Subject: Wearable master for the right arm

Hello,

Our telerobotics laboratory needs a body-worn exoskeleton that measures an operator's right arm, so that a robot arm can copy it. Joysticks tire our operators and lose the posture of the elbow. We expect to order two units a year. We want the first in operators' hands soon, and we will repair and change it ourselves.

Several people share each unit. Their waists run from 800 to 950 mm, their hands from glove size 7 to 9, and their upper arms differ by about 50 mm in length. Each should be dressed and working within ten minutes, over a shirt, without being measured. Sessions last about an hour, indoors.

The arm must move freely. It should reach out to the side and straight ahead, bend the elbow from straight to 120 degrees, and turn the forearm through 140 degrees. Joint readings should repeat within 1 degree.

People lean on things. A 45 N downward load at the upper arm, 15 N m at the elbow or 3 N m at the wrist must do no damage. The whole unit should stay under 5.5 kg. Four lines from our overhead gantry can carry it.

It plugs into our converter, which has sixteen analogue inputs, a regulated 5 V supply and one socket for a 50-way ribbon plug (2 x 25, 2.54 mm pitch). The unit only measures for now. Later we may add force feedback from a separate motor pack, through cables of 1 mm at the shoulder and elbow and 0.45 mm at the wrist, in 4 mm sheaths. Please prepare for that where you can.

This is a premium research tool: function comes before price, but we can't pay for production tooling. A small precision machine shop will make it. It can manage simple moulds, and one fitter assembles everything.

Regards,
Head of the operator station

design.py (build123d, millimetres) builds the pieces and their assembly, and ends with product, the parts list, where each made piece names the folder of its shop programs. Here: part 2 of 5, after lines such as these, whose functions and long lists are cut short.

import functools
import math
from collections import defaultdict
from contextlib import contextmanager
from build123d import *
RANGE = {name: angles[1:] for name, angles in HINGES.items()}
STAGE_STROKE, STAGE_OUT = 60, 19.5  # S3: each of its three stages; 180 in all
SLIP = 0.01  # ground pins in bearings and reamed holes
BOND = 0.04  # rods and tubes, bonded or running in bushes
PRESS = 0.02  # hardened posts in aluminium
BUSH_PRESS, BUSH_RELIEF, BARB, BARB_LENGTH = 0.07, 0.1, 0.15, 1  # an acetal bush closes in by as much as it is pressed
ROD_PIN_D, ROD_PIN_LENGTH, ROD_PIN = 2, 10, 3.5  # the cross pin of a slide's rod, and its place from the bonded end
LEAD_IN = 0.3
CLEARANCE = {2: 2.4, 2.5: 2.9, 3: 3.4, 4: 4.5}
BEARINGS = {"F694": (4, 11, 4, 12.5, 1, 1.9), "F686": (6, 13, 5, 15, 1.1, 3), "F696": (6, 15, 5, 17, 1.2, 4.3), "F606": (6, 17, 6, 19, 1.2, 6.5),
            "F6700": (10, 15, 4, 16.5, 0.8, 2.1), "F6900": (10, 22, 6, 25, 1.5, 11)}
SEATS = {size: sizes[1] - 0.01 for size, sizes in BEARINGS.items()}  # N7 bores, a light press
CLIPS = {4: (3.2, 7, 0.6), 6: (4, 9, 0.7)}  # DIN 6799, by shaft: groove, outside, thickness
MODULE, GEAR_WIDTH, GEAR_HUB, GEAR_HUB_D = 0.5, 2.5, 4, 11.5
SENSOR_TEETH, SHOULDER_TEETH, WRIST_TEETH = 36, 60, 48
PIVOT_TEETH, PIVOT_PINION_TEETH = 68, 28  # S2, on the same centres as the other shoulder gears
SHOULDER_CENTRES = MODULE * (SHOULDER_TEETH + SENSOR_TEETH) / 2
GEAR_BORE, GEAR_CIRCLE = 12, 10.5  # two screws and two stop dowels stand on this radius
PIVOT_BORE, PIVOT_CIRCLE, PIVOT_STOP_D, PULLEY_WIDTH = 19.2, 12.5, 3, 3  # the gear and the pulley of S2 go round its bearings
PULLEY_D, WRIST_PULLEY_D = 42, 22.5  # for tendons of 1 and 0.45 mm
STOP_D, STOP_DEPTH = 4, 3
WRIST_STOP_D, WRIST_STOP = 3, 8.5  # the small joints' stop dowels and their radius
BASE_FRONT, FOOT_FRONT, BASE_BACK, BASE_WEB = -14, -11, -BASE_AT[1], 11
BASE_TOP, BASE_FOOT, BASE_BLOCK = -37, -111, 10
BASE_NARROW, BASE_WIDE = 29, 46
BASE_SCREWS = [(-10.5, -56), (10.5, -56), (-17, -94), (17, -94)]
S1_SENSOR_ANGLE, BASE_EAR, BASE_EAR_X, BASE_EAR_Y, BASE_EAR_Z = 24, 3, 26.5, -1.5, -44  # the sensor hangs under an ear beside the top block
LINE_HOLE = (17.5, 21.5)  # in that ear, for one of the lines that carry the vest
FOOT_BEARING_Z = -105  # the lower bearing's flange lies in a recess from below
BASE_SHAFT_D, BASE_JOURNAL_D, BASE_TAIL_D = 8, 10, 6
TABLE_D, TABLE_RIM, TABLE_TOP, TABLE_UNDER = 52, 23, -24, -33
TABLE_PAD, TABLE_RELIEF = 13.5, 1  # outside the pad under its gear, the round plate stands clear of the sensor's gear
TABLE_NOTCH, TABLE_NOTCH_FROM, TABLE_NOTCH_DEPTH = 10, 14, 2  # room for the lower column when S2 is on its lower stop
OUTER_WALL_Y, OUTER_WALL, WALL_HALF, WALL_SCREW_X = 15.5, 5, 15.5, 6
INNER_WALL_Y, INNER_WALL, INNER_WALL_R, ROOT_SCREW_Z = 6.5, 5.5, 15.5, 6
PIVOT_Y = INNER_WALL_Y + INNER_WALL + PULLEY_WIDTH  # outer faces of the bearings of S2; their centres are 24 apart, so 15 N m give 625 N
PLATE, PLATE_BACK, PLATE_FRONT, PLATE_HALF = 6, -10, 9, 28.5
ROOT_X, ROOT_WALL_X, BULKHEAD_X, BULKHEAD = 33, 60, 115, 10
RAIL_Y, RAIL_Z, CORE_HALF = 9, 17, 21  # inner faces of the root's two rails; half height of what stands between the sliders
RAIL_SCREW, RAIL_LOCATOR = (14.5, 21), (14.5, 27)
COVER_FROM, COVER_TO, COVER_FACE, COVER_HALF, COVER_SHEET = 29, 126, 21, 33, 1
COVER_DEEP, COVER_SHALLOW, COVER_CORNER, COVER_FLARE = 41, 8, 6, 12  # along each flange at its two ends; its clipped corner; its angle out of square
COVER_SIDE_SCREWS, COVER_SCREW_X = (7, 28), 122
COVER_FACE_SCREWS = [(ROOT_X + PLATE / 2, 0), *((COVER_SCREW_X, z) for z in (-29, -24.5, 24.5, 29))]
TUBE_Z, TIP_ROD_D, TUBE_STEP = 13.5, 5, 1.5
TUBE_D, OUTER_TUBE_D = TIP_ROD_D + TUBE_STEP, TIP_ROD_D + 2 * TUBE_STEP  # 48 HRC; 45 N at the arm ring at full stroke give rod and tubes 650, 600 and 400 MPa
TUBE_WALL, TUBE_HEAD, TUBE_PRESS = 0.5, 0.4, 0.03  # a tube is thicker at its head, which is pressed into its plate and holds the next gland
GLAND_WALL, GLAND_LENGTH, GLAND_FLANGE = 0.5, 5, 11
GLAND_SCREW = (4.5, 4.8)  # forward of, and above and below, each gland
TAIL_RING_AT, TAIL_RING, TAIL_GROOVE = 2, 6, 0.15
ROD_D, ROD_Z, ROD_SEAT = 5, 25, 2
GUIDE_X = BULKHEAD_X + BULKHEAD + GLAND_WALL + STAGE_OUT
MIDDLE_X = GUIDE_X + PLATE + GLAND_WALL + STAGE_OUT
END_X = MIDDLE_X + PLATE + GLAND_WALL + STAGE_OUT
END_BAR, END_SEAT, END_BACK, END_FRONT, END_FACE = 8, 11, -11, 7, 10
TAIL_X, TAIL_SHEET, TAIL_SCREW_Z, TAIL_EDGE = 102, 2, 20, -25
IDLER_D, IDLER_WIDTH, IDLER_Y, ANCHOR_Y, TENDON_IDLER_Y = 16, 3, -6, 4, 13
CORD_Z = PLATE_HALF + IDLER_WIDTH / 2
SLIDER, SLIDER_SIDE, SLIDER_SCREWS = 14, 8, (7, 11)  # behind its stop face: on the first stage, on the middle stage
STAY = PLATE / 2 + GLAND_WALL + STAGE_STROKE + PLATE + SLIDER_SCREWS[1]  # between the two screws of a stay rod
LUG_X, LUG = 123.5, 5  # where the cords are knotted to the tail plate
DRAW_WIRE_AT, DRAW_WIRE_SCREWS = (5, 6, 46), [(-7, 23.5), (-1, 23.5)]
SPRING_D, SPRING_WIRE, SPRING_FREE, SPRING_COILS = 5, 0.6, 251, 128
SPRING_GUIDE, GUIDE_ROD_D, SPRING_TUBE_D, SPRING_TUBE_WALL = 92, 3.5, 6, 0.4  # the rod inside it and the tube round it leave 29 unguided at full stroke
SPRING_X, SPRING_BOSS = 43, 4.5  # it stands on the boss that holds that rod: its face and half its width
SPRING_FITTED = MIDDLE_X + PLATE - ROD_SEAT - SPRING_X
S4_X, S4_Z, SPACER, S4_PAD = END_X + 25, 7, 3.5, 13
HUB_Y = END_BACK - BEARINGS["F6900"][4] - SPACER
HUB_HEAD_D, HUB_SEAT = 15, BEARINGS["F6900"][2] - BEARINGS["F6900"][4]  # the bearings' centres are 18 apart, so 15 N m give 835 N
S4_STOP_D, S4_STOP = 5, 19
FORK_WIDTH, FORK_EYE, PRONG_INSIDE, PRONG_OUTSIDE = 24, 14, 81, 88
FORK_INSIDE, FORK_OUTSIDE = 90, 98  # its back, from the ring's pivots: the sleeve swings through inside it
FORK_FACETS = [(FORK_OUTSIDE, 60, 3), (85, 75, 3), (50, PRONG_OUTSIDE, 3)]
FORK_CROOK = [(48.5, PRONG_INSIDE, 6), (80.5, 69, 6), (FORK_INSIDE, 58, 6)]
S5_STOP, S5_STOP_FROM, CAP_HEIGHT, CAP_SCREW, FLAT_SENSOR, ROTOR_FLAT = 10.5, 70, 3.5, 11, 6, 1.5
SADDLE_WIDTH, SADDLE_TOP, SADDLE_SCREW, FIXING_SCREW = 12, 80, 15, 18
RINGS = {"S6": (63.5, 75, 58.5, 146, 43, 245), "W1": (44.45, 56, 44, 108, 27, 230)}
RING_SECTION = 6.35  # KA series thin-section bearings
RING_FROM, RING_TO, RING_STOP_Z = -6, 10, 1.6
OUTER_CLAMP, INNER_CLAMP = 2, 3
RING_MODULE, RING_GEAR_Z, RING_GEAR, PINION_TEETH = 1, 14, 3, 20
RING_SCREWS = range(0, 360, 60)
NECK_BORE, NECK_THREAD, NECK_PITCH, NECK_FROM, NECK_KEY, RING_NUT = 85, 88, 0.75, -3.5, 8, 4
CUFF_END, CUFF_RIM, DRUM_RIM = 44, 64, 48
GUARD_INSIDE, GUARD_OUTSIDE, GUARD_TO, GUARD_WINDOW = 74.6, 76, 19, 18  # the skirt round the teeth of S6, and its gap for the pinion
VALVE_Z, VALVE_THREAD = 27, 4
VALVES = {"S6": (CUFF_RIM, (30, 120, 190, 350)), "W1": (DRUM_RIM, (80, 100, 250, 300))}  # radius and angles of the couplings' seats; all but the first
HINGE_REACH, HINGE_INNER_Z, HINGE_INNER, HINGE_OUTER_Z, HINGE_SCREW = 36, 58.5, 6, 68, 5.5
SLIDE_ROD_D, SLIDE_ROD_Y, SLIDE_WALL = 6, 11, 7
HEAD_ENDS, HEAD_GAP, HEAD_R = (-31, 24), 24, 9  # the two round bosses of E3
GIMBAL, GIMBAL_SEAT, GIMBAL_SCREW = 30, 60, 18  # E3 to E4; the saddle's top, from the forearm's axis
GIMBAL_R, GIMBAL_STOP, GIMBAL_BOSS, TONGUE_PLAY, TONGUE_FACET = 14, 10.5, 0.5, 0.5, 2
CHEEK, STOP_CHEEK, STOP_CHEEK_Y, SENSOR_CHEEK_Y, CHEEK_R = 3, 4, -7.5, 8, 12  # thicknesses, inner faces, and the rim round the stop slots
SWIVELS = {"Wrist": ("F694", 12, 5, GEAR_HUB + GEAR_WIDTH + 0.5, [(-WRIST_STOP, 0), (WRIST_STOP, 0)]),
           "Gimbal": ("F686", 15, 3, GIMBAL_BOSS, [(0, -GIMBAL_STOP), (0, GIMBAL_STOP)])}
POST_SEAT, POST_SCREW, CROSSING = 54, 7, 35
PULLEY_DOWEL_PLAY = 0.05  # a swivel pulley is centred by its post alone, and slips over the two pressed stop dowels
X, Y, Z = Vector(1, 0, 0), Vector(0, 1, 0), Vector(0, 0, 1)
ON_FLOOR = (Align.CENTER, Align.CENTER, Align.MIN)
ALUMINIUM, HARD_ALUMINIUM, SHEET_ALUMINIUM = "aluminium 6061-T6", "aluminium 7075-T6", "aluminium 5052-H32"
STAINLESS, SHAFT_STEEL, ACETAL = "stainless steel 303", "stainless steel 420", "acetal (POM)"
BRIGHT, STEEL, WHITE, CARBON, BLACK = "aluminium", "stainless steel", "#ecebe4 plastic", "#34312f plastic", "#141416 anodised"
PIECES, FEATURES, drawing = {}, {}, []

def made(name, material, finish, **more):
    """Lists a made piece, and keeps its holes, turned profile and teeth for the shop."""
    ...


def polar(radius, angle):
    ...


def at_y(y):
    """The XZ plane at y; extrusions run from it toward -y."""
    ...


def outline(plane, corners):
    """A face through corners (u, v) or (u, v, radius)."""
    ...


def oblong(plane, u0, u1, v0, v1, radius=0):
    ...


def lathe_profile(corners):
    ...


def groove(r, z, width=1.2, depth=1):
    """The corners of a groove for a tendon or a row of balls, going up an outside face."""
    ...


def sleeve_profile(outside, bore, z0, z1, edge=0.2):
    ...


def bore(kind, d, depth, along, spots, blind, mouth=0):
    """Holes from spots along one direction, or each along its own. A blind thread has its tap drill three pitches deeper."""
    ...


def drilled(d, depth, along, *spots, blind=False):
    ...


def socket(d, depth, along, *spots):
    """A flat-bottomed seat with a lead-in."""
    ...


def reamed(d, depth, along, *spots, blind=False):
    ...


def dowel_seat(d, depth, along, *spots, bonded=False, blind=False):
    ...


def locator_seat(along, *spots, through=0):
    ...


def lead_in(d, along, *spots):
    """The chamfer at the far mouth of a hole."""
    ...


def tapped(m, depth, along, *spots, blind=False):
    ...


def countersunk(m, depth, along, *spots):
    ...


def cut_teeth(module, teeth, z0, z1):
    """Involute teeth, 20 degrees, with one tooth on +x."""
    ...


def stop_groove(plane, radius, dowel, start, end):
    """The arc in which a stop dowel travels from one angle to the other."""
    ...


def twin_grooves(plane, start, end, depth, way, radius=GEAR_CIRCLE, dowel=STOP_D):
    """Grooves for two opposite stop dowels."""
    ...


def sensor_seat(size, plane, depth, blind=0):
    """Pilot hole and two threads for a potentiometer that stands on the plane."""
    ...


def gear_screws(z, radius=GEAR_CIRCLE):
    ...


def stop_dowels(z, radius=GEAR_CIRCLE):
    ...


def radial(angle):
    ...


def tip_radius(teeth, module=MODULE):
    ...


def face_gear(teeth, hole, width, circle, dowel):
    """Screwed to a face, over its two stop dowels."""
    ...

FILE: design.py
@made("Pivot gear", ACETAL, WHITE)
def make_pivot_gear():
    return face_gear(PIVOT_TEETH, PIVOT_BORE, PULLEY_WIDTH, PIVOT_CIRCLE, PIVOT_STOP_D)


def small_gear(drum=0):
    """Keyed by the stop dowels; its boss bears on the bearing's inner ring."""
    size, *_, dowels = SWIVELS["Wrist"]
    r, rim, top, hole = tip_radius(WRIST_TEETH), WRIST_PULLEY_D / 2, drum + GEAR_WIDTH, BEARINGS[size][0] / 2
    with BuildPart() as gear:
        under = [(rim, 0), *groove(rim, drum / 2, 1, 0.5), (rim, drum)] if drum else []
        revolve(lathe_profile([(hole, 0), *under, (r, drum), (r, top), (1.4 * hole, top), (1.4 * hole, top + 0.5), (hole, top + 0.5)]), Axis.Z)
        cut_teeth(MODULE, WRIST_TEETH, drum, top)
        drilled(WRIST_STOP_D + 0.05, drum + 1 if drum else top, Z, *dowels, blind=bool(drum))
    return gear.part


@made("Wrist pulley gear", ACETAL, WHITE)
def make_wrist_pulley_gear():
    return small_gear(GEAR_HUB)


@made("Swivel gear", ACETAL, WHITE)
def make_swivel_gear():
    return small_gear()


@made("Swivel pulley", HARD_ALUMINIUM, BRIGHT)
def make_swivel_pulley():
    """Screwed down round a wrist post, it props the post, and the stop dowels when an overload bends them."""
    r = WRIST_PULLEY_D / 2
    with BuildPart() as pulley:
        revolve(lathe_profile([(2, 0), (r, 0), *groove(r, GEAR_HUB / 2, 1, 0.5), (r, GEAR_HUB), (2, GEAR_HUB)]), Axis.Z)
        countersunk(2.5, GEAR_HUB, -Z, (0, POST_SCREW, GEAR_HUB), (0, -POST_SCREW, GEAR_HUB))
        reamed(WRIST_STOP_D + PULLEY_DOWEL_PLAY, GEAR_HUB, Z, *stop_dowels(0, WRIST_STOP))
        lead_in(4, Z, (0, 0, 0))
    return pulley.part


def face_pulley(hole, circle, dowel):
    r, width = PULLEY_D / 2, PULLEY_WIDTH
    with BuildPart() as pulley:
        revolve(lathe_profile([(hole / 2, 0), (r, 0), *groove(r, width / 2), (r, width), (hole / 2, width)]), Axis.Z)
        countersunk(2, width, -Z, *gear_screws(width, circle))
        drilled(dowel + 0.05, width, -Z, *stop_dowels(width, circle))
        drilled(2.5, width, -Z, *((*polar(r - 4, angle), width) for angle in (168, 192)))  # for the tendons' nipples
    return pulley.part


@made("Tendon pulley", ALUMINIUM, BRIGHT)
def make_tendon_pulley():
    return face_pulley(GEAR_BORE, GEAR_CIRCLE, STOP_D)


@made("Pivot pulley", ALUMINIUM, BRIGHT)
def make_pivot_pulley():
    return face_pulley(PIVOT_BORE, PIVOT_CIRCLE, PIVOT_STOP_D)


def idler(d):
    width = IDLER_WIDTH - 0.2
    with BuildPart() as wheel:
        revolve(lathe_profile([(2, 0), (d / 2, 0), *groove(d / 2, width / 2, 1), (d / 2, width), (2, width, LEAD_IN)]), Axis.Z)
    return wheel.part


@made("Cord idler", ACETAL, "#d9d2b8 plastic")
def make_cord_idler():
    return idler(IDLER_D)


@made("Tendon idler", ACETAL, WHITE)
def make_tendon_idler():
    return idler(30)


def clip_end(d, z):
    """The corners of a pin's end, with a DIN 6799 groove that begins at z."""
    root, _, thickness = CLIPS[d]
    r, far = (d - SLIP) / 2, z + thickness + 0.05
    return [(r, z), (root / 2, z), (root / 2, far), (r, far), (r, z + 2.2, LEAD_IN), (0, z + 2.2)]


def pin_head(d, height):
    return [(0, -height), (d / 2 + 1, -height, 0.2), (d / 2 + 1, 0)]


FLAT_FROM, FLAT_TO = 2.4, 6.5  # a 4 mm D shaft for a flat sensor's rotor, from the bearing's outer face
STUB = 2 - SLIP / 2


def rotor_end(z):
    """The corners of a pin's end with a clip's groove, and beyond it the stub for a rotor."""
    *clipped, (_, shoulder) = clip_end(6, z)
    return [*clipped, (STUB, shoulder), (STUB, z + FLAT_TO, LEAD_IN), (0, z + FLAT_TO)]


def rotor_flat(start):
    extrude(oblong(Plane.XY.offset(start), ROTOR_FLAT, 3, -2, 2), FLAT_TO - FLAT_FROM, mode=Mode.SUBTRACT)


CLEVIS_SPAN = SENSOR_CHEEK_Y - STOP_CHEEK_Y + CHEEK + STOP_CHEEK + 2
HINGE_SPAN = BEARINGS["F686"][4] + HINGE_OUTER_Z + OUTER_WALL - HINGE_INNER_Z
GIMBAL_SPAN = HEAD_ENDS[1] - CAP_HEIGHT - HEAD_ENDS[0] + 2 * BEARINGS["F686"][4]


@made("Clevis pin", SHAFT_STEEL, STEEL)
def make_clevis_pin():
    with BuildPart() as pin:
        revolve(lathe_profile([*pin_head(4, 1), (2 - SLIP / 2, 0), *clip_end(4, CLEVIS_SPAN)]), Axis.Z)
    return pin.part


def hub_foot(kind):
    """How far a swivel's hub stands above its saddle."""
    size, _, _, under, _ = SWIVELS[kind]
    return under + BEARINGS[size][4]


def post_top(kind):
    """From a post's head to the outer face of its upper bearing."""
    size, hub, grip, *_ = SWIVELS[kind]
    return grip + hub_foot(kind) + hub + BEARINGS[size][4]


def post_shank(kind, boss=0):
    size, _, grip, *_ = SWIVELS[kind]
    d = BEARINGS[size][0]
    return [((d + PRESS) / 2, 0), ((d + PRESS) / 2, grip + boss), ((d - SLIP) / 2, grip + boss)]


@made("Wrist post", SHAFT_STEEL, STEEL)
def make_wrist_post():
    with BuildPart() as pin:
        revolve(lathe_profile([*pin_head(4, 0.9), *post_shank("Wrist"), *clip_end(4, post_top("Wrist"))]), Axis.Z)
    return pin.part


@made("Gimbal post", SHAFT_STEEL, STEEL)
def make_gimbal_post():
    """Its tail goes on into the ring's housing, and its top turns the sensor of E4."""
    r, top = 3 - SLIP / 2, post_top("Gimbal")
    with BuildPart() as pin:
        revolve(lathe_profile([(0, -7), (r, -7, LEAD_IN), (r, -0.9), *pin_head(6, 0.9)[1:], *post_shank("Gimbal", GIMBAL_BOSS), *rotor_end(top)]), Axis.Z)
        rotor_flat(top + FLAT_FROM)
    return pin.part


def pivot(head):
    r, length = 3 - SLIP / 2, PRONG_OUTSIDE + 1 - S5_STOP_FROM
    return lathe_profile([*head, (r, 0), (r, length, LEAD_IN), (0, length)])


@made("Elbow pin", SHAFT_STEEL, STEEL)
def make_elbow_pin():
    with BuildPart() as pin:
        revolve(lathe_profile([*pin_head(6, 1.5), (3 - SLIP / 2, 0), *clip_end(6, HINGE_SPAN)]), Axis.Z)
    return pin.part


@made("Fork pin", SHAFT_STEEL, STEEL)
def make_fork_pin():
    with BuildPart() as pin:
        revolve(pivot(pin_head(6, 1)), Axis.Z)
    return pin.part


@made("Fork sensor pin", SHAFT_STEEL, STEEL)
def make_fork_sensor_pin():
    with BuildPart() as pin:
        revolve(pivot([(0, -FLAT_TO), (STUB, -FLAT_TO, LEAD_IN), (STUB, -1), *pin_head(6, 1)[1:]]), Axis.Z)
        rotor_flat(-FLAT_TO)
    return pin.part


@made("Gimbal pin", SHAFT_STEEL, STEEL)
def make_gimbal_pin():
    with BuildPart() as pin:
        revolve(lathe_profile([*((r, -z, *edge) for r, z, *edge in rotor_end(0)[::-1]), *clip_end(6, GIMBAL_SPAN)]), Axis.Z)
        rotor_flat(-FLAT_TO)
    return pin.part


@made("Slide bush", ACETAL, WHITE)
def make_slide_bush():
    """Pressed in up to its collar; the barb springs out behind the wall."""
    seat, inside, end = SLIDE_ROD_D / 2 + 1, (SLIDE_ROD_D + BUSH_RELIEF) / 2, SLIDE_WALL + BARB_LENGTH
    r = seat + BUSH_PRESS / 2
    with BuildPart() as part:
        revolve(lathe_profile([(inside, -1), (seat + 0.5, -1), (seat + 0.5, 0), (r, 0), (r, SLIDE_WALL), (seat + BARB, SLIDE_WALL), (seat - LEAD_IN, end), (inside, end)]), Axis.Z)
    return part.part


def rod(d, length, m=0, ends=(0, 1)):
    """A ground rod along z, tapped at its ends."""
    revolve(sleeve_profile(d - BOND, 0, 0, length, LEAD_IN), Axis.Z)
    for end in ends if m else ():
        tapped(m, 8, -Z if end else Z, (0, 0, end * length), blind=True)


# ================================================================ shoulder
S1_SENSOR = Plane((*polar(SHOULDER_CENTRES, S1_SENSOR_ANGLE), BASE_EAR_Z), Y, -Z)
S2_SENSOR = Plane((-SHOULDER_CENTRES, OUTER_WALL_Y + OUTER_WALL, 0), Z, Y)
S4_SENSOR = Plane((S4_X, END_FRONT, S4_Z - SHOULDER_CENTRES), X.rotate(Axis.Y, 35), Y)


@made("Base", HARD_ALUMINIUM, BRIGHT)
def make_base():
    narrow, wide, web, under = BASE_NARROW / 2, BASE_WIDE / 2, BASE_BACK - BASE_WEB, BASE_TOP - BASE_BLOCK
    with BuildPart() as base:
        side = [(wide, BASE_FOOT, 0), (wide, -89, 2), (narrow, -89, 3.5), (narrow, BASE_TOP, 0)]
        extrude(outline(at_y(BASE_BACK), side + [(-x, z, r) for x, z, r in side[::-1]]), BASE_WEB)
        for half, front, z in ((wide, FOOT_FRONT, BASE_FOOT), (narrow, BASE_FRONT, under)):
            extrude(outline(Plane.XY.offset(z), [(-half, front, 3), (half, front, 3), (half, web), (-half, web)]), BASE_BLOCK)
        extrude(outline(Plane.XY.offset(BASE_EAR_Z), [(narrow, BASE_EAR_Y), (BASE_EAR_X, BASE_EAR_Y, 4), (BASE_EAR_X, BASE_BACK, 4), (narrow, BASE_BACK)]), BASE_EAR)
        extrude(oblong(at_y(BASE_BACK), -7, 7, -96, under - 2, 3.5), BASE_WEB, mode=Mode.SUBTRACT)
        twin_grooves(Plane.XY.offset(BASE_TOP), *RANGE["S1"], STOP_DEPTH + 0.5, -Z)
        reamed(SEATS["F6700"], BASE_TOP - BASE_FOOT, -Z, (0, 0, BASE_TOP))
        with Locations((0, 0, BASE_FOOT)):
            Cylinder(BEARINGS["F696"][3] / 2 + 0.25, FOOT_BEARING_Z - BASE_FOOT, align=ON_FLOOR, mode=Mode.SUBTRACT)
        lead_in(SEATS["F696"], Z, (0, 0, FOOT_BEARING_Z))
        sensor_seat("Small", S1_SENSOR.offset(-BASE_EAR).reverse(), BASE_EAR)
        drilled(2, BASE_EAR, -Z, (*LINE_HOLE, BASE_EAR_Z + BASE_EAR))
        drilled(CLEARANCE[3], BASE_WEB, -Y, *((x, BASE_BACK, z) for x, z in BASE_SCREWS))
    return base.part


WALL_FEET = [(0, side * (OUTER_WALL_Y + OUTER_WALL / 2), TABLE_TOP) for side in (1, -1)]
WALL_SCREWS = [(side * WALL_SCREW_X, y, TABLE_UNDER + TABLE_RELIEF) for side in (-1, 1) for _, y, _ in WALL_FEET]


@made("Round plate", HARD_ALUMINIUM, BRIGHT)
def make_round_plate():
    r, under, relieved, seat = TABLE_D / 2, TABLE_UNDER + 5, TABLE_UNDER + TABLE_RELIEF, BASE_TOP + BEARINGS["F6700"][4]
    spigot, shaft = (GEAR_BORE - BOND) / 2, BASE_JOURNAL_D / 2
    with BuildPart() as table:
        revolve(lathe_profile([(shaft, seat), (spigot, seat, 0.2), (spigot, TABLE_UNDER), (TABLE_PAD, TABLE_UNDER), (TABLE_PAD, relieved), (TABLE_RIM, relieved),
                               *groove(TABLE_RIM, under - 2), (TABLE_RIM, under), (r, under, LEAD_IN), (r, TABLE_TOP, LEAD_IN), (shaft, TABLE_TOP, LEAD_IN)]), Axis.Z)
        extrude(oblong(Plane.XY.offset(TABLE_TOP), TABLE_NOTCH_FROM, TABLE_D, -TABLE_NOTCH / 2, TABLE_NOTCH / 2, 3), -TABLE_NOTCH_DEPTH, mode=Mode.SUBTRACT)
        countersunk(2.5, TABLE_TOP - TABLE_UNDER, Z, *WALL_SCREWS)
        locator_seat(-Z, *WALL_FEET)
        tapped(2, 4.5, Z, *gear_screws(TABLE_UNDER), blind=True)
        dowel_seat(STOP_D, TABLE_TOP - TABLE_UNDER, Z, *stop_dowels(TABLE_UNDER))
    return table.part


@made("Base shaft", SHAFT_STEEL, STEEL)
def make_base_shaft():
    """Pressed into the round plate up to its head. A screw in its tail, under the lower bearing, keeps the turret from lifting."""
    land, journal, r, tail = (BASE_JOURNAL_D + TUBE_PRESS) / 2, (BASE_JOURNAL_D - SLIP) / 2, BASE_SHAFT_D / 2, (BASE_TAIL_D - SLIP) / 2
    seat, neck, foot, end = BASE_TOP + 1, BASE_TOP - BASE_BLOCK, BASE_FOOT + BASE_BLOCK, FOOT_BEARING_Z - BEARINGS["F696"][4]
    with BuildPart() as shaft:
        revolve(lathe_profile([(0, end), (tail, end, LEAD_IN), (tail, foot), (r, foot), (r, neck), (journal, neck + 2), (journal, seat), (land, seat), (land, TABLE_TOP),
                               (GEAR_BORE / 2, TABLE_TOP), (GEAR_BORE / 2, TABLE_TOP + 1), (0, TABLE_TOP + 1)]), Axis.Z)
        tapped(4, 8, Z, (0, 0, end), blind=True)
    return shaft.part


def outer_wall(corners, start, end):
    """Its boss bears on the inner ring of a bearing of S2."""
    face = OUTER_WALL_Y + OUTER_WALL
    extrude(outline(at_y(face), [(-WALL_HALF, TABLE_TOP), (WALL_HALF, TABLE_TOP), (WALL_HALF, WALL_HALF, 2), *corners]), OUTER_WALL)
    add(Solid.make_cylinder(4.75, OUTER_WALL_Y - PIVOT_Y, at_y(OUTER_WALL_Y)))
    socket(6, OUTER_WALL_Y + ROD_SEAT - PIVOT_Y, Y, (0, PIVOT_Y, 0))
    countersunk(3, OUTER_WALL, -Y, (0, face, 0))
    tapped(2.5, 7.5, Z, *((side * WALL_SCREW_X, face - OUTER_WALL / 2, TABLE_TOP) for side in (-1, 1)), blind=True)
    locator_seat(Z, WALL_FEET[0])
    twin_grooves(at_y(OUTER_WALL_Y), start, end, STOP_DEPTH + 0.5, Y, PIVOT_CIRCLE, PIVOT_STOP_D)


@made("Front wall", HARD_ALUMINIUM, BRIGHT)
def make_front_wall():
    with BuildPart() as wall:
        outer_wall([(-33, WALL_HALF, 2), (-33, -16, 2), (-WALL_HALF, -16, 2.5)], *RANGE["S2"])
        sensor_seat("Large", S2_SENSOR, OUTER_WALL)
    return wall.part


@made("Rear wall", HARD_ALUMINIUM, BRIGHT)
def make_rear_wall():
    with BuildPart() as wall:
        outer_wall([(-WALL_HALF, WALL_HALF, 2)], -RANGE["S2"][1], -RANGE["S2"][0])
    return wall.part


@made("Cross shaft", SHAFT_STEEL, STEEL)
def make_cross_shaft():
    r, end, collar = 3 - SLIP / 2, OUTER_WALL_Y + ROD_SEAT, PIVOT_Y - BEARINGS["F606"][2] - 0.1
    with BuildPart() as shaft:
        revolve(lathe_profile([(0, -end), (r, -end, LEAD_IN), (r, -collar), (4, -collar), (4, collar), (r, collar), (r, end, LEAD_IN), (0, end)]), Axis.Z)
        for side in (-1, 1):
            tapped(3, 8, Z * -side, (0, 0, side * end), blind=True)
    return shaft.part


def bearing_wall(corners, length, screw, thickness, circle, dowel):
    """A plate that turns on one flanged bearing, and takes a gear or a pulley on its upper face."""
    extrude(outline(Plane.XY, corners), thickness)
    dowel_seat(dowel, thickness, -Z, *stop_dowels(thickness, circle))
    tapped(2, thickness, -Z, *gear_screws(thickness, circle))
    tapped(3, 7, -X, *((length, side * screw, thickness / 2) for side in (-1, 1)), blind=True)
    locator_seat(-X, (length, 0, thickness / 2))

COLLAR = PIVOT_Y - BEARINGS["F606"][4] - INNER_WALL_Y


@made("Inner wall", HARD_ALUMINIUM, BRIGHT)
def make_inner_wall():
    """Its collar centres the gear or pulley, and carries the bearing out to the outer wall."""
    r = INNER_WALL_R
    with BuildPart() as wall:
        bearing_wall([(-r, -r, r - 0.5), (ROOT_X, -r), (ROOT_X, r), (-r, r, r - 0.5)], ROOT_X, ROOT_SCREW_Z, INNER_WALL, PIVOT_CIRCLE, PIVOT_STOP_D)
        Cylinder((PIVOT_BORE - BOND) / 2, COLLAR, align=ON_FLOOR)
        reamed(SEATS["F606"], COLLAR, -Z, (0, 0, COLLAR))
    return wall.part


def on_line(x, *heights):
    """Spots on a cross plate, in the plane of the rods and tubes."""
    return [(x, 0, z) for z in heights]


def columns(x):
    return on_line(x, -TUBE_Z, TUBE_Z)


def gland_screws(x):
    y, z = GLAND_SCREW
    return [(x, y, side * TUBE_Z + way * z) for side in (-1, 1) for way in (-1, 1)]


def on_rails(x, at):
    return [(x, at[0], side * at[1]) for side in (-1, 1)]


def on_walls(x, *heights):
    return [(x, side * (INNER_WALL_Y + INNER_WALL / 2), z) for side in (-1, 1) for z in heights]


@made("Root block", ALUMINIUM, BRIGHT)
def make_root_block():
    """One frame: the plate on the inner walls, a wall for the rear glands, and two rails that carry the bulkhead."""
    face, half = COVER_FACE - COVER_SHEET, COVER_HALF - COVER_SHEET
    seat, wall, end = SPRING_X - ROOT_X, ROOT_WALL_X - ROOT_X, BULKHEAD_X - ROOT_X
    with BuildPart() as block:
        back, (y, z) = -INNER_WALL_Y - INNER_WALL, on_flange(0, COVER_SHEET)
        flank = [(depth, z + (y - depth) * math.tan(math.radians(COVER_FLARE))) for depth in (face - 1, back)]  # the cover's flanges lie on it
        extrude(outline(Plane.YZ, flank + [(y, -z) for y, z in flank[::-1]]), PLATE)
        side = [(RAIL_Y, half), (face - 1, half), (face - 1, half - 1), (face, half - 1)]  # rebated for the cover's bends
        extrude(outline(Plane.YZ, side + [(y, -z) for y, z in side[::-1]]), end)
        extrude(oblong(Plane.YZ.offset(wall), TUBE_Z - CORE_HALF, face, -CORE_HALF, CORE_HALF), GLAND_LENGTH)
        for start, stop in ((PLATE, wall), (wall + GLAND_LENGTH, end + 10)):
            extrude(oblong(at_y(face), start, stop, -RAIL_Z, RAIL_Z, 6), face - RAIL_Y, mode=Mode.SUBTRACT)
        boss = [(0, 2 * SPRING_BOSS, 0), (PLATE, 2 * SPRING_BOSS, 0), (PLATE, SPRING_BOSS, 3.5), (seat, SPRING_BOSS, 0)]
        extrude(outline(Plane.XZ, boss + [(x, -z, radius) for x, z, radius in boss[::-1]]), SPRING_BOSS, both=True)
        reamed(OUTER_TUBE_D + 2 * GLAND_WALL, wall + GLAND_LENGTH, X, *columns(0))
        lead_in(OUTER_TUBE_D + 2 * GLAND_WALL, -X, *columns(wall + GLAND_LENGTH))
        drilled(SPRING_TUBE_D + 1, GLAND_LENGTH, -X, (wall + GLAND_LENGTH, 0, 0))
        drilled(4.5, GLAND_LENGTH, -X, *on_walls(wall + GLAND_LENGTH, -ROOT_SCREW_Z, ROOT_SCREW_Z)[2:])  # for the driver
        reamed(GUIDE_ROD_D, seat, X, (0, 0, 0))
        drilled(CLEARANCE[3], PLATE, X, *on_walls(0, -ROOT_SCREW_Z, ROOT_SCREW_Z))
        locator_seat(X, *on_walls(0, 0), through=PLATE)
        drilled(CLEARANCE[2.5], PLATE, X, *((0, y, z) for y, z in DRAW_WIRE_SCREWS))
        tapped(3, 9, -X, *on_rails(end, RAIL_SCREW), blind=True)
        locator_seat(-X, *on_rails(end, RAIL_LOCATOR))
        tapped(6, PLATE, X, (0, 15.5, -7))  # seat for the slide's sheath adjuster
        tapped(2, 4, -Y, (PLATE / 2, face, 0), blind=True)
        for side in (-1, 1):
            out, spots = flange_screws(side, COVER_SHEET)
            tapped(2, 4, -out, *((x - ROOT_X, y, z) for x, y, z in spots), blind=True)
    return block.part


FOOT_X = BULKHEAD_X + PLATE / 2  # where the lower cords are knotted to the bulkhead


@made("Bulkhead", ALUMINIUM, BRIGHT)
def make_bulkhead():
    """Notched for the middle stage's sliders; its leg stops the first stage's, and its foot holds the lower cords."""
    face, half, screw_x = COVER_FACE - COVER_SHEET, COVER_HALF - COVER_SHEET, COVER_SCREW_X - BULKHEAD_X
    leg, back = ANCHOR_Y - SLIDER_SIDE / 2 - 1, END_BACK - TAIL_SHEET
    with BuildPart() as plate:
        ear = [(TENDON_IDLER_Y, RAIL_Z, 1.6), (face, RAIL_Z, 1), (face, half, 1.5), (RAIL_Y, half, 0), (RAIL_Y, CORE_HALF, 1.6)]
        foot = [(PLATE_BACK, CORE_HALF, 1), (PLATE_BACK, TAIL_EDGE - 0.5, 1.6), (back, TAIL_EDGE - 0.5), (back, -CORD_Z - 2.5), (END_BACK, -CORD_Z - 2.5), (END_BACK, -PLATE_HALF, 1.6),
                (leg, -PLATE_HALF, 1), (leg, -CORE_HALF, 1.6)]
        extrude(outline(Plane.YZ, ear + foot + [(y, -z, r) for y, z, r in ear[::-1]]), BULKHEAD)
        extrude(oblong(Plane.YZ.offset(PLATE), back, ANCHOR_Y, -COVER_HALF, -CORE_HALF), BULKHEAD, mode=Mode.SUBTRACT)
        reamed(OUTER_TUBE_D + 2 * GLAND_WALL, BULKHEAD, -X, *columns(BULKHEAD))
        drilled(SPRING_TUBE_D + 1, BULKHEAD, -X, (BULKHEAD, 0, 0))
        drilled(ROD_D + 0.5, PLATE, X, (0, IDLER_Y, -ROD_Z))
        drilled(CLEARANCE[3], BULKHEAD, X, *on_rails(0, RAIL_SCREW))
        locator_seat(X, *on_rails(0, RAIL_LOCATOR))
        drilled(2, 2 * TAIL_SHEET, Y, (FOOT_X - BULKHEAD_X, back, -CORD_Z))
        tapped(2, 4, -Y, *((screw_x, face, z) for _, z in COVER_FACE_SCREWS[1:]), blind=True)
        tapped(3, TENDON_IDLER_Y, -Y, (screw_x, TENDON_IDLER_Y, 0))
    return plate.part


@made("Guide rod", STAINLESS, STEEL)  # inside the spring
def make_guide_rod():
    with BuildPart() as part:
        rod(GUIDE_ROD_D, SPRING_X - ROOT_X + SPRING_GUIDE)
    return part.part


@made("Spring tube", "stainless steel 304", STEEL)
def make_spring_tube():
    with BuildPart() as tube:
        revolve(sleeve_profile(SPRING_TUBE_D - BOND, SPRING_TUBE_D - 2 * SPRING_TUBE_WALL, -SPRING_GUIDE, 0), Axis.Z)
    return tube.part


def column_outside(d, head, length, seat):
    """The outside of a telescope member, from the groove at its tail to the land at its head."""
    r, land = (d - BOND) / 2, (head + TUBE_PRESS) / 2
    return [(r, 0, 0.2), *groove(r, TAIL_RING_AT + TAIL_RING / 2, TAIL_RING, r - d / 2 + TAIL_GROOVE) * (d != OUTER_TUBE_D), (r, length - seat), (land, length - seat), (land, length, 0.2)]


def column_tube(d, length):
    inside, seat, floor = d / 2 - TUBE_WALL, (d - TUBE_STEP) / 2 + GLAND_WALL, length - GLAND_LENGTH - 0.5
    with BuildPart() as tube:
        revolve(lathe_profile([(inside, 0), *column_outside(d, d + TUBE_HEAD, length, PLATE), (seat, length), (seat, floor), (inside, floor)]), Axis.Z)
    return tube.part


@made("Outer tube", SHAFT_STEEL, STEEL)
def make_outer_tube():
    return column_tube(OUTER_TUBE_D, GUIDE_X + PLATE - STAGE_OUT)


@made("Stage tube", SHAFT_STEEL, STEEL)
def make_stage_tube():
    return column_tube(TUBE_D, MIDDLE_X + PLATE - 2 * STAGE_OUT)


@made("Tip rod", SHAFT_STEEL, STEEL)
def make_tip_rod():
    length = END_X + END_SEAT - 3 * STAGE_OUT
    with BuildPart() as part:
        revolve(lathe_profile([(0, 0), *column_outside(TIP_ROD_D, TIP_ROD_D, length, END_SEAT), (0, length)]), Axis.Z)
        drilled(ROD_PIN_D, TIP_ROD_D, -X, (TIP_ROD_D / 2, 0, length - ROD_PIN))
    return part.part


@made("Stay rod", STAINLESS, STEEL)
def make_stay_rod():
    """The screws of the idlers and anchors go into its two cross threads, and so pin it in its plate and its slider."""
    with BuildPart() as part:
        rod(ROD_D, STAY + PLATE)
        tapped(3, ROD_D, -X, *((ROD_D / 2, 0, PLATE / 2 + z) for z in (0, STAY)))
    return part.part


@made("Slider", ALUMINIUM, BRIGHT)
def make_slider():
    """On the tail of a stay rod: the stage's outer stop, and the seat of a rear idler or anchor."""
    half = PLATE_HALF - ROD_Z
    with BuildPart() as block:
        extrude(oblong(Plane.YZ, -SLIDER_SIDE / 2, SLIDER_SIDE / 2, -half, half, 1), -SLIDER)
        reamed(ROD_D, SLIDER, -X, (0, 0, 0))
        drilled(3.1, half, -Z, *((-x, 0, half) for x in SLIDER_SCREWS))
    return block.part


def cross_plate(tube, stays):
    """Holds a stage's two tubes and its stay rods. An idler stands on one end, and a cord is clamped on the other."""
    extrude(oblong(Plane.YZ, PLATE_BACK, PLATE_FRONT, -PLATE_HALF, PLATE_HALF, 1), PLATE)
    reamed(tube + TUBE_HEAD, PLATE, X, *columns(0))
    tapped(2, PLATE, -X, *gland_screws(PLATE))
    for y, side in stays:
        reamed(ROD_D, PLATE, X, (0, y, side * ROD_Z))
        drilled(3.1, PLATE_HALF - ROD_Z, Z * -side, (PLATE / 2, y, side * PLATE_HALF))


FIRST_STAYS, MIDDLE_STAYS = [(IDLER_Y, -1)], [(IDLER_Y, 1), (ANCHOR_Y, -1)]  # depth, and upper or lower end


@made("Guide plate", HARD_ALUMINIUM, BRIGHT)
def make_guide_plate():
    with BuildPart() as plate:
        cross_plate(OUTER_TUBE_D, FIRST_STAYS)
        drilled(SPRING_TUBE_D + 0.5, PLATE, -X, (PLATE, 0, 0))
        with BuildSketch(Plane.YZ):  # the middle stage's stays pass clear, even when the link twists
            for y, side in MIDDLE_STAYS:
                SlotCenterPoint((y, side * PLATE_HALF), (y, side * ROD_Z), ROD_D + 1)
        extrude(amount=PLATE, mode=Mode.SUBTRACT)
        tapped(3, 4, -Z, (PLATE / 2, ANCHOR_Y, PLATE_HALF), blind=True)
    return plate.part


@made("Middle plate", HARD_ALUMINIUM, BRIGHT)
def make_middle_plate():
    with BuildPart() as plate:
        cross_plate(TUBE_D, MIDDLE_STAYS)
        socket(SPRING_TUBE_D, PLATE - ROD_SEAT, X, (0, 0, 0))
        drilled(4.2, 2.5, X, *gland_screws(0), blind=True)  # room for the screw heads when shut
        tapped(3, -PLATE_BACK, Y, *((PLATE / 2, PLATE_BACK, z) for z in (-TUBE_Z, TUBE_Z)))
    return plate.part


@made("Cord anchor", "brass C360", "nickel")
def make_cord_anchor():
    with BuildPart() as anchor:
        revolve(lathe_profile([(1.55, 0), (3, 0), *groove(3, IDLER_WIDTH / 2, 1, 0.7), (3, IDLER_WIDTH), (1.55, IDLER_WIDTH)]), Axis.Z)
    return anchor.part


@made("Stage spring", "spring steel", "steel")
def make_stage_spring():
    with BuildPart() as spring:
        Cylinder(SPRING_D / 2, SPRING_FITTED, align=ON_FLOOR)
        Hole(SPRING_D / 2 - SPRING_WIRE)
    return spring.part


@made("End block", HARD_ALUMINIUM, BRIGHT)
def make_end_block():
    axis, half, depth = S4_X - END_X, PLATE_HALF, STOP_DEPTH + 0.5
    start, end = (90 - angle for angle in RANGE["S4"][::-1])
    back = Plane((axis, END_BACK, S4_Z), X, -Y)
    with BuildPart() as block:
        extrude(outline(at_y(END_FRONT), [(0, -half), (axis + 15, -half, 2), (axis + 15, half - 3, 2), (END_BAR, half - 3, 2.9), (END_BAR, half), (0, half)]), END_FRONT - END_BACK)
        pad = [(END_BAR, S4_Z - S4_PAD, 2.5), (axis + 15, S4_Z - S4_PAD), (axis + 15, S4_Z + S4_PAD), (END_BAR, S4_Z + S4_PAD, 2.5)]
        extrude(outline(at_y(END_FACE), [(0, -half), (END_BAR, -half), *pad, (END_BAR, half), (0, half)]), END_FACE - END_FRONT)
        extrude(stop_groove(back, S4_STOP, S4_STOP_D, start, end), depth, dir=Y, mode=Mode.SUBTRACT)
        revolve(oblong(Plane(back.location * Rot(90, start + 1, 0)), S4_STOP, 2 * S4_STOP, -depth, 0), Axis(back.origin, back.z_dir), end - start - 2, mode=Mode.SUBTRACT)
        extrude(oblong(at_y(END_BACK + depth), axis - 6.5, axis + 6.5, -half - 7, S4_Z - SHOULDER_CENTRES + 6.5, 6), depth, mode=Mode.SUBTRACT)
        reamed(SEATS["F6900"], END_FACE - END_BACK, Y, (axis, END_BACK, S4_Z))
        lead_in(SEATS["F6900"], -Y, (axis, END_FACE, S4_Z))
        sensor_seat("Long", Plane(S4_SENSOR.origin - X * END_X, S4_SENSOR.x_dir, Y), END_FRONT - END_BACK, 4)
        reamed(TIP_ROD_D, END_SEAT, X, *columns(0), blind=True)
        drilled(ROD_PIN_D, ROD_PIN_LENGTH / 2 - END_BACK, Y, *((x, END_BACK, z) for x, _, z in columns(END_SEAT - ROD_PIN)), blind=True)
        drilled(4.2, 2.5, X, *gland_screws(0), blind=True)  # room for the screw heads when shut
        tapped(3, 9, -Y, (END_BAR / 2, END_FACE, 0), blind=True)  # for the screw that clamps the slide's tendon
        drilled(2, 2.5, -Y, *((END_BAR / 2, END_FACE, z) for z in (4 - half, half - 4)), (END_BAR + 6, END_FRONT, 3 - half), blind=True)
        tapped(3, 7, Y, *((END_BAR / 2, END_BACK, z) for z in (-TAIL_SCREW_Z, TAIL_SCREW_Z)), blind=True)
        tapped(3, 4.5, -Z, (END_BAR / 2, ANCHOR_Y, half), blind=True)
    return block.part


@made("Tail plate", ALUMINIUM, BRIGHT)
def make_tail_plate():
    """Holds the upper cords; its two slots end the tip's stroke on screw heads in the middle plate."""
    length, top, lug = END_X + END_BAR - TAIL_X, PLATE_HALF - 1, LUG_X - TAIL_X
    first = MIDDLE_X + PLATE / 2 - TAIL_X + STAGE_OUT - STAGE_STROKE + 0.25
    with BuildPart() as plate:
        extrude(outline(Plane.XY, [(0, TAIL_EDGE, 3), (length, TAIL_EDGE, 1), (length, top, 1), (lug + LUG / 2, top, 0.5), (lug + LUG / 2, CORD_Z + 2.5, 2),
                                   (lug - LUG / 2, CORD_Z + 2.5, 2), (lug - LUG / 2, top, 0.5), (0, top, 3)]), TAIL_SHEET)
        with BuildSketch(), Locations((first + STAGE_STROKE / 2, 0)), GridLocations(0, 2 * TUBE_Z, 1, 2):
            SlotCenterToCenter(STAGE_STROKE, 6)
        extrude(amount=TAIL_SHEET, mode=Mode.SUBTRACT)
        drilled(CLEARANCE[3], TAIL_SHEET, -Z, *((length - END_BAR / 2, y, TAIL_SHEET) for y in (-TAIL_SCREW_Z, TAIL_SCREW_Z)))
        drilled(2, TAIL_SHEET, -Z, (lug, CORD_Z, TAIL_SHEET))
    return plate.part


def on_flange(down, inset=0):
    """y and z on the cover's upper flange, at a distance from its face, and inset under its outside."""
    across, out = polar(1, COVER_FLARE)
    return COVER_FACE - down * across - inset * out, COVER_HALF + down * out - inset * across


def flange_screws(side, inset=0):
    """The direction out of a flange, and the spots of its screws."""
    across, out = polar(1, COVER_FLARE)
    return Vector(0, out, side * across), [(ROOT_X + PLATE / 2, y, side * z) for y, z in (on_flange(down, inset) for down in COVER_SIDE_SCREWS)]


COVER_MITRE = COVER_SHEET * math.tan(math.radians(45 - COVER_FLARE / 2))


@made("Cover", SHEET_ALUMINIUM, BRIGHT)
def make_cover():
    t = COVER_SHEET
    with BuildPart() as cover:
        side = [(*on_flange(0), 2 * t), (*on_flange(COVER_DEEP), 0), (*on_flange(COVER_DEEP, t), 0), (*on_flange(COVER_MITRE, t), t)]
        extrude(outline(Plane.YZ.offset(COVER_FROM), side + [(y, -z, radius) for y, z, radius in side[::-1]]), COVER_TO - COVER_FROM)
        for side in (-1, 1):
            out, spots = flange_screws(side)
            taper = [(ROOT_X + PLATE, COVER_DEEP), (COVER_TO, COVER_DEEP), (COVER_TO, COVER_SHALLOW)]
            corner = [(COVER_FROM, COVER_DEEP), (COVER_FROM + COVER_CORNER, COVER_DEEP), (COVER_FROM, COVER_DEEP - COVER_CORNER)]
            for cut in (taper, corner):
                extrude(outline(Plane((0, COVER_FACE, side * COVER_HALF), X, out), [(x, -side * down) for x, down in cut]), 2 * t, both=True, mode=Mode.SUBTRACT)
            drilled(CLEARANCE[2], t, -out, *spots)
        drilled(CLEARANCE[2], t, -Y, *((x, COVER_FACE, z) for x, z in COVER_FACE_SCREWS))
    return cover.part


@made("Fork hub", HARD_ALUMINIUM, BRIGHT)
def make_fork_hub():
    """Its nut clamps the fork, the spacer, the sleeve and both inner rings against its countersunk head."""
    journal, rim, head, nut = 5 - SLIP / 2, HUB_HEAD_D / 2, FORK_INSIDE - FORK_OUTSIDE, END_FACE + BEARINGS["F6900"][4] - HUB_Y
    with BuildPart() as hub:
        revolve(lathe_profile([(0, head), (rim, head), (rim, head + LEAD_IN), (journal, head + LEAD_IN + rim - journal), (journal, nut - 1.3),
                               (4.5, nut - 1.3), (4.5, nut + 0.2), (5, nut + 0.2), (5, nut + 6, 0.5), (0, nut + 6)]), Axis.Z)
        drawing.append({"kind": "thread", "d": 10, "pitch": 0.75, "from": nut + 6, "to": nut + 0.2})
    return hub.part


def hub_spacer(length):
    with BuildPart() as spacer:
        revolve(lathe_profile([(5, 0), ((GEAR_BORE - BOND) / 2, 0), ((GEAR_BORE - BOND) / 2, length), (5, length)]), Axis.Z)
    return spacer.part


@made("Hub spacer", STAINLESS, STEEL)
def make_hub_spacer():
    return hub_spacer(SPACER)


@made("Hub sleeve", STAINLESS, STEEL)  # between the inner rings
def make_hub_sleeve():
    return hub_spacer(END_FACE - END_BACK - 2 * HUB_SEAT)


@made("Fork", ALUMINIUM, "#3a3938 anodised")
def make_fork():
    outer, inner, prong = FORK_OUTSIDE, FORK_INSIDE, PRONG_OUTSIDE - PRONG_INSIDE
    with BuildPart() as fork:
        side = [*FORK_FACETS, (0, PRONG_OUTSIDE, 0), (0, PRONG_INSIDE, 0), *FORK_CROOK]
        extrude(outline(Plane.YZ, side + [(y, -z, radius) for y, z, radius in side[::-1]]), FORK_WIDTH / 2, both=True)
        with Locations((0, 0, PRONG_INSIDE), (0, 0, -PRONG_OUTSIDE)):
            Cylinder(FORK_EYE, prong, align=ON_FLOOR)
        for way in (-1, 1):
            reamed(SEATS["F686"], prong, Z * -way, (0, 0, way * PRONG_OUTSIDE))
            tapped(2, prong, Z * -way, *((side * CAP_SCREW, 0, way * PRONG_OUTSIDE) for side in (-1, 1)))
        twin_grooves(Plane.XY.offset(PRONG_INSIDE), *(90 + a for a in RANGE["S5"]), prong, Z, S5_STOP)
        bore("reamed", 10, outer - inner, Y, [(0, inner, 0)], False, HUB_HEAD_D + 2 * LEAD_IN)
        tapped(2, 4.5, -Y, *((side * GEAR_CIRCLE, outer, 0) for side in (-1, 1)), blind=True)
        dowel_seat(S4_STOP_D, outer - inner, -Y, (0, outer, S4_STOP))
    return fork.part


@made("Fork cap", ALUMINIUM, BLACK)
def make_fork_cap():
    r = FORK_EYE - 0.2
    with BuildPart() as cap:
        revolve(lathe_profile([(8, 0), (r, 0), (r, CAP_HEIGHT, 0.5), (3, CAP_HEIGHT), (3, CAP_HEIGHT - 1), (8, CAP_HEIGHT - 1)]), Axis.Z)
        drilled(CLEARANCE[2], CAP_HEIGHT, -Z, (CAP_SCREW, 0, CAP_HEIGHT), (-CAP_SCREW, 0, CAP_HEIGHT))
    return cap.part


def saddle(radius, top, half):
    """A block that sits on a ring about z, with its flat top toward +y."""
    extrude(oblong(Plane.XY, -half, half, radius / 2, top), SADDLE_WIDTH / 2, both=True)
    add(Solid.make_cylinder(radius, 2 * SADDLE_WIDTH, Plane.XY.offset(-SADDLE_WIDTH)), mode=Mode.SUBTRACT)


@made("Fixing plate", HARD_ALUMINIUM, BRIGHT)
def make_fixing_plate():
    with BuildPart() as plate:
        saddle(RINGS["S6"][1], SADDLE_TOP, FIXING_SCREW + 5)
        reamed(6, 6, -Y, (0, SADDLE_TOP, 0))
        dowel_seat(STOP_D, 6.5, -Y, *((side * S5_STOP, SADDLE_TOP, 0) for side in (-1, 1)), bonded=True)
        countersunk(2.5, 8.5, -Y, *((side * FIXING_SCREW, SADDLE_TOP, 0) for side in (-1, 1)))
        tapped(3, SADDLE_WIDTH / 2, Z, (0, SADDLE_TOP - 2.5, -SADDLE_WIDTH / 2))
    return plate.part


BOARD, BOARD_THICKNESS = (-36, 26, -30, 20), 1.6
HEADER_AT, HEADER = (-5, -23.5), (58.4, 8.9, 9)  # 40-way box header, 2.54 pitch
LEAD_SOCKETS = {"shoulder": (9, (14, -8)), "elbow": (12, (-19, 8)), "forearm": (9, (-17, -8)), "hand": (9, (14, 8))}  # JST PH, 2.0 pitch


def lead_socket(ways):
    return 2 * ways + 1.9, 4.5, 6


BOARD_R, STANDOFF, TRAY_WALL, LID_HEIGHT = 85, 3, 2, 4  # the board's underside from the arm's axis; room under and over it
TRAY = [edge + side * (TRAY_WALL + 0.3) for edge, side in zip(BOARD, (-1, 1, -1, 1))]
RIBBON_Z, CLAMP_Y, CLAMP_HALF, CLAMP_SCREW = BOARD_THICKNESS + HEADER[2] + 1, -37, 33, 29.5
RIBBON, RIBBON_SLOT, CLAMP_BAR, RIBBON_PAD, PAD_SQUEEZE = 0.9, 52, 12, 3, 1  # 28 AWG flat cable; the pad presses on it with about 60 N
RIBBON_BED = RIBBON_Z - RIBBON / 2
BOARD_SCREWS = [(0, side * SADDLE_SCREW) for side in (-1, 1)]
CLAMP_SCREWS = [(HEADER_AT[0] + side * CLAMP_SCREW, CLAMP_Y) for side in (-1, 1)]
LACING_EYE = (TRAY[1] + 4, 0)


def tray_room(z):
    x0, x1, y0, y1 = TRAY
    return oblong(Plane.XY.offset(z), x0 + TRAY_WALL, x1 - TRAY_WALL, y0 + TRAY_WALL, y1 - TRAY_WALL)


def clamp_bar(z):
    return oblong(Plane.XY.offset(z), HEADER_AT[0] - CLAMP_HALF, HEADER_AT[0] + CLAMP_HALF, CLAMP_Y - 4, CLAMP_Y + 4, 2)


@made("Board mount", "PA12", "black plastic")
def make_board_mount():
    """A tray on the ring. The board stands on two bosses, clear of its solder tails; a wall takes the ribbon's clamp, and an eye the leads' lacing."""
    floor, foot = -STANDOFF - TRAY_WALL, SADDLE_SCREW + 5
    with BuildPart() as mount:
        extrude(oblong(Plane.YZ, -foot, foot, -20, floor), SADDLE_WIDTH / 2, both=True)
        with Locations((0, 0, -BOARD_R)):
            Cylinder(RINGS["S6"][1], 2 * SADDLE_WIDTH, rotation=(0, 90, 0), mode=Mode.SUBTRACT)
        extrude(oblong(Plane.XY.offset(floor), *TRAY, 2), BOARD_THICKNESS - floor)
        extrude(oblong(Plane.XY.offset(floor), *BOARD[:2], CLAMP_Y, TRAY[2]), BOARD_THICKNESS - floor)
        extrude(clamp_bar(floor), RIBBON_BED - floor)
        extrude(oblong(Plane.XY.offset(floor), 0, LACING_EYE[0] + 5, -6, 6, 4), 4)
        extrude(tray_room(-STANDOFF), 10, mode=Mode.SUBTRACT)
        with Locations(Pos(0, 0, -STANDOFF)), Locations(BOARD_SCREWS):
            Cylinder(3, STANDOFF, align=ON_FLOOR)
        drilled(CLEARANCE[2.5], 15, -Z, *BOARD_SCREWS)
        drilled(4, 4, Z, (*LACING_EYE, floor))
        drilled(2.3, 8, -Z, *((x, y, RIBBON_BED) for x, y in CLAMP_SCREWS), blind=True)
    return mount.part


@made("Board cover", "PA12", "black plastic")
def make_board_cover():
    """The sockets stand through it, so that a finger reaches each plug."""
    with BuildPart() as lid:
        extrude(oblong(Plane.XY, *TRAY, 2), LID_HEIGHT)
        extrude(tray_room(0), LID_HEIGHT - TRAY_WALL, mode=Mode.SUBTRACT)
        with Locations(BOARD_SCREWS):
            Cylinder(3, LID_HEIGHT, align=ON_FLOOR)
        for (length, width, _), at in [(HEADER, HEADER_AT), *((lead_socket(ways), at) for ways, at in LEAD_SOCKETS.values())]:
            with Locations(at):
                Box(length + 0.8, width + 0.8, LID_HEIGHT, align=ON_FLOOR, mode=Mode.SUBTRACT)
        drilled(CLEARANCE[2.5], LID_HEIGHT, Z, *BOARD_SCREWS)
    return lid.part


@made("Ribbon clamp", "PA12", "black plastic")
def make_ribbon_clamp():
    with BuildPart() as bar:
        extrude(clamp_bar(0), CLAMP_BAR)
        with Locations((HEADER_AT[0], CLAMP_Y)):
            Box(RIBBON_SLOT, 10, RIBBON + RIBBON_PAD - PAD_SQUEEZE, align=ON_FLOOR, mode=Mode.SUBTRACT)
        drilled(3.2, CLAMP_BAR, Z, *CLAMP_SCREWS)
    return bar.part


@made("Ribbon pad", "foam", "black rubber")  # firm self-adhesive EPDM sponge, drawn at its free thickness
def make_ribbon_pad():
    with BuildPart() as pad:
        Box(RIBBON_SLOT - 1, 8, RIBBON_PAD, align=ON_FLOOR)
    return pad.part


@made("Junction board", "FR4", "black plastic")
def make_junction_board():
    with BuildPart() as board:
        extrude(oblong(Plane.XY, *BOARD), BOARD_THICKNESS)
        drilled(2.7, BOARD_THICKNESS, Z, (0, SADDLE_SCREW, 0), (0, -SADDLE_SCREW, 0))
    return board.part


# ================================================================ the two rings, each about its own z
def clamp_screws(joint, outer, z):
    seat, housing, passage = RINGS[joint][:3]
    radius = (seat + RING_SECTION + housing) / 2 if outer else (seat + passage) / 2
    return [(*polar(radius, angle + (-8 if outer else 30)), z) for angle in RING_SCREWS]


def on_cuff(z, angles):
    return [(*polar((RINGS["S6"][2] + CUFF_RIM) / 2, angle), z) for angle in angles]


def elbow_ring_screws(z):
    """One on each side of each length tube, and four more round the ring."""
    return on_cuff(z, [side * angle for angle in (30, 80, 133, 157) for side in (-1, 1)])


def ring_sensor(joint):
    _, _, _, teeth, _, angle = RINGS[joint]
    return Plane((*polar(RING_MODULE * (teeth + PINION_TEETH) / 2, angle), RING_TO), radial(angle + 90), -Z)


def saddle_threads(radius, wall, spacing, angle, z=0):
    out, across = radial(angle), radial(angle + 90)
    tapped(2.5, wall + 1, -out, *(out * math.sqrt(radius**2 - spacing**2) + across * side * spacing + Z * z for side in (-1, 1)))


def ring_housing(joint):
    seat, outside = RINGS[joint][0] + RING_SECTION, RINGS[joint][1]
    floor = RING_TO - RING_SECTION
    revolve(lathe_profile([(outside - 7, RING_FROM), (outside, RING_FROM, 0.5), (outside, RING_TO), (seat, RING_TO, LEAD_IN), (seat, floor), (outside - 7, floor)]), Axis.Z)
    dowel_seat(2, 7.5, -X, (outside, 0, RING_STOP_Z), bonded=True)
    tapped(2, 5.2, -Z, *clamp_screws(joint, True, RING_TO), blind=True)


@made("Arm ring housing", ALUMINIUM, BLACK)
def make_arm_ring_housing():
    outside = RINGS["S6"][1]
    with BuildPart() as ring:
        ring_housing("S6")
        for angle, spacing in ((90, FIXING_SCREW), (180, SADDLE_SCREW), (270, FIXING_SCREW)):
            saddle_threads(outside, 7, spacing, angle)
        mouth = math.sqrt(outside**2 - S5_STOP**2)
        for side in (-1, 1):
            dowel_seat(STOP_D, mouth - S5_STOP_FROM, -Y, (side * S5_STOP, mouth, 0), bonded=True, blind=True)
            reamed(6, 7.5, Y * -side, (0, side * outside, 0))
    return ring.part


@made("Forearm ring housing", ALUMINIUM, BRIGHT)
def make_forearm_ring_housing():
    with BuildPart() as ring:
        ring_housing("W1")
        saddle_threads(RINGS["W1"][1], 7, GIMBAL_SCREW, 90)
        reamed(6, 7.5, -Y, (0, RINGS["W1"][1], 0))
    return ring.part


def outer_clamp(joint, guarded=False):
    outside, sensor, toward = RINGS[joint][1], ring_sensor(joint), Rot(0, 0, RINGS[joint][5])
    rim = GUARD_OUTSIDE if guarded else outside - 0.2
    with BuildPart() as clamp:
        with BuildSketch() as shape:
            Circle(rim)
            with Locations(toward * Pos(outside + 4, 0)):
                RectangleRounded(24, 28, 5)
            fillet([v for v in shape.vertices() if abs(Vector(v).length - rim) < 0.01 and v.X < rim - 1], 3.5 if guarded else 2)
            Circle(outside - 7, mode=Mode.SUBTRACT)
        extrude(amount=OUTER_CLAMP)
        if guarded:
            with BuildSketch():
                Circle(rim)
                Circle(GUARD_INSIDE, mode=Mode.SUBTRACT)
                with Locations(toward * Pos(rim, 0)):
                    Rectangle(GUARD_WINDOW, GUARD_WINDOW, mode=Mode.SUBTRACT)
            extrude(amount=GUARD_TO - RING_TO)
        drilled(2.2, OUTER_CLAMP, Z, *clamp_screws(joint, True, 0))
        sensor_seat("Multiturn", sensor.offset(RING_TO), OUTER_CLAMP)
    return clamp.part


@made("Arm outer clamp", ALUMINIUM, BLACK)
def make_arm_outer_clamp():
    """Its skirt keeps the wearer's shirt out of the teeth."""
    return outer_clamp("S6", guarded=True)


@made("Forearm outer clamp", ALUMINIUM, BRIGHT)
def make_forearm_outer_clamp():
    return outer_clamp("W1")


RING_STOPS = {"S6": (64.2, 66.3), "W1": (46.2, 48)}  # radii of an inner clamp's notch and rim


def inner_clamp(joint, inside):
    """Its rim is cut back over the joint's range, for the stop dowel in the housing."""
    floor, rim = RING_STOPS[joint]
    dowel = math.degrees(1 / (floor + 0.5))
    extrude(Face(Wire.make_circle(rim), [Wire.make_circle(inside)]), INNER_CLAMP, dir=Z)
    notch = oblong(Plane.XZ.rotated((0, 0, -RANGE[joint][1] - dowel)), floor, rim + 2, 0, INNER_CLAMP)
    revolve(notch, Axis.Z, RANGE[joint][1] - RANGE[joint][0] + 2 * dowel, mode=Mode.SUBTRACT)


@made("Arm inner clamp", ALUMINIUM, BLACK)
def make_arm_inner_clamp():
    with BuildPart() as clamp:
        inner_clamp("S6", RINGS["S6"][2] - 0.5)
        drilled(2.2, INNER_CLAMP, Z, *clamp_screws("S6", False, 0))
    return clamp.part


@made("Forearm inner clamp", ALUMINIUM, BRIGHT)
def make_forearm_inner_clamp():
    """It lies round the drum's neck, keyed by its tab, between the bearing and the ring nut."""
    with BuildPart() as clamp:
        inner_clamp("W1", NECK_THREAD / 2 + 0.1)
        extrude(oblong(Plane.XY, 0.1 - NECK_KEY / 2, NECK_KEY / 2 - 0.1, NECK_BORE / 2 + 0.1, NECK_THREAD / 2 + 1), INNER_CLAMP)
    return clamp.part

def neck_thread(start, end, male):
    return {"male": male, "d": NECK_THREAD, "pitch": NECK_PITCH, "from": [0, 0, start], "to": [0, 0, end]}


@made("Ring nut", HARD_ALUMINIUM, BRIGHT, threads=[neck_thread(0, RING_NUT, False)])
def make_ring_nut():
    """Tightened with a pin spanner, on thread locker; its face is stepped back from the stop dowel."""
    r, (face, rim) = NECK_THREAD / 2, RING_STOPS["W1"]
    with BuildPart() as nut:
        revolve(lathe_profile([(r, 0), (rim, 0), (rim, RING_NUT - 0.6), (face, RING_NUT - 0.6), (face, RING_NUT), (r, RING_NUT)]), Axis.Z)
        drawing.append({"kind": "inside thread", "d": NECK_THREAD, "pitch": NECK_PITCH})
        drilled(2, 2, Z, *((*polar((r + rim) / 2, angle), 0) for angle in range(0, 360, 90)), blind=True)
    return nut.part


def turning_ring(joint, back, end):
    """back: the corners from the passage round the rear end to the bearing's seat."""
    rim, angles = VALVES[joint]
    seat, _, passage, teeth, _, _ = RINGS[joint]
    tip, gear_end = tip_radius(teeth, RING_MODULE), RING_GEAR_Z + RING_GEAR
    revolve(lathe_profile([*back, (seat, RING_TO), (seat + 2, RING_TO), (seat + 2, RING_GEAR_Z), (tip, RING_GEAR_Z), (tip, gear_end),
                           (rim, gear_end), (rim, end, 0.5), (passage, end, 0.5)]), Axis.Z)
    cut_teeth(RING_MODULE, teeth, RING_GEAR_Z, gear_end)
    tapped(5, rim - passage + 0.5, [-radial(angle) for angle in angles], *((*polar(rim, angle), VALVE_Z) for angle in angles))


@made("Arm cuff", ALUMINIUM, BLACK)
def make_arm_cuff():
    (seat, _, passage, *_), start = RINGS["S6"], RING_TO - RING_SECTION
    with BuildPart() as cuff:
        turning_ring("S6", [(passage, start), (seat, start, LEAD_IN)], CUFF_END)
        tapped(2, 6, Z, *clamp_screws("S6", False, start), blind=True)
        tapped(2, 4.8, -Z, *elbow_ring_screws(CUFF_END), blind=True)
    return cuff.part


NECK_TO, NECK_THREAD_TO = 4, 1.5
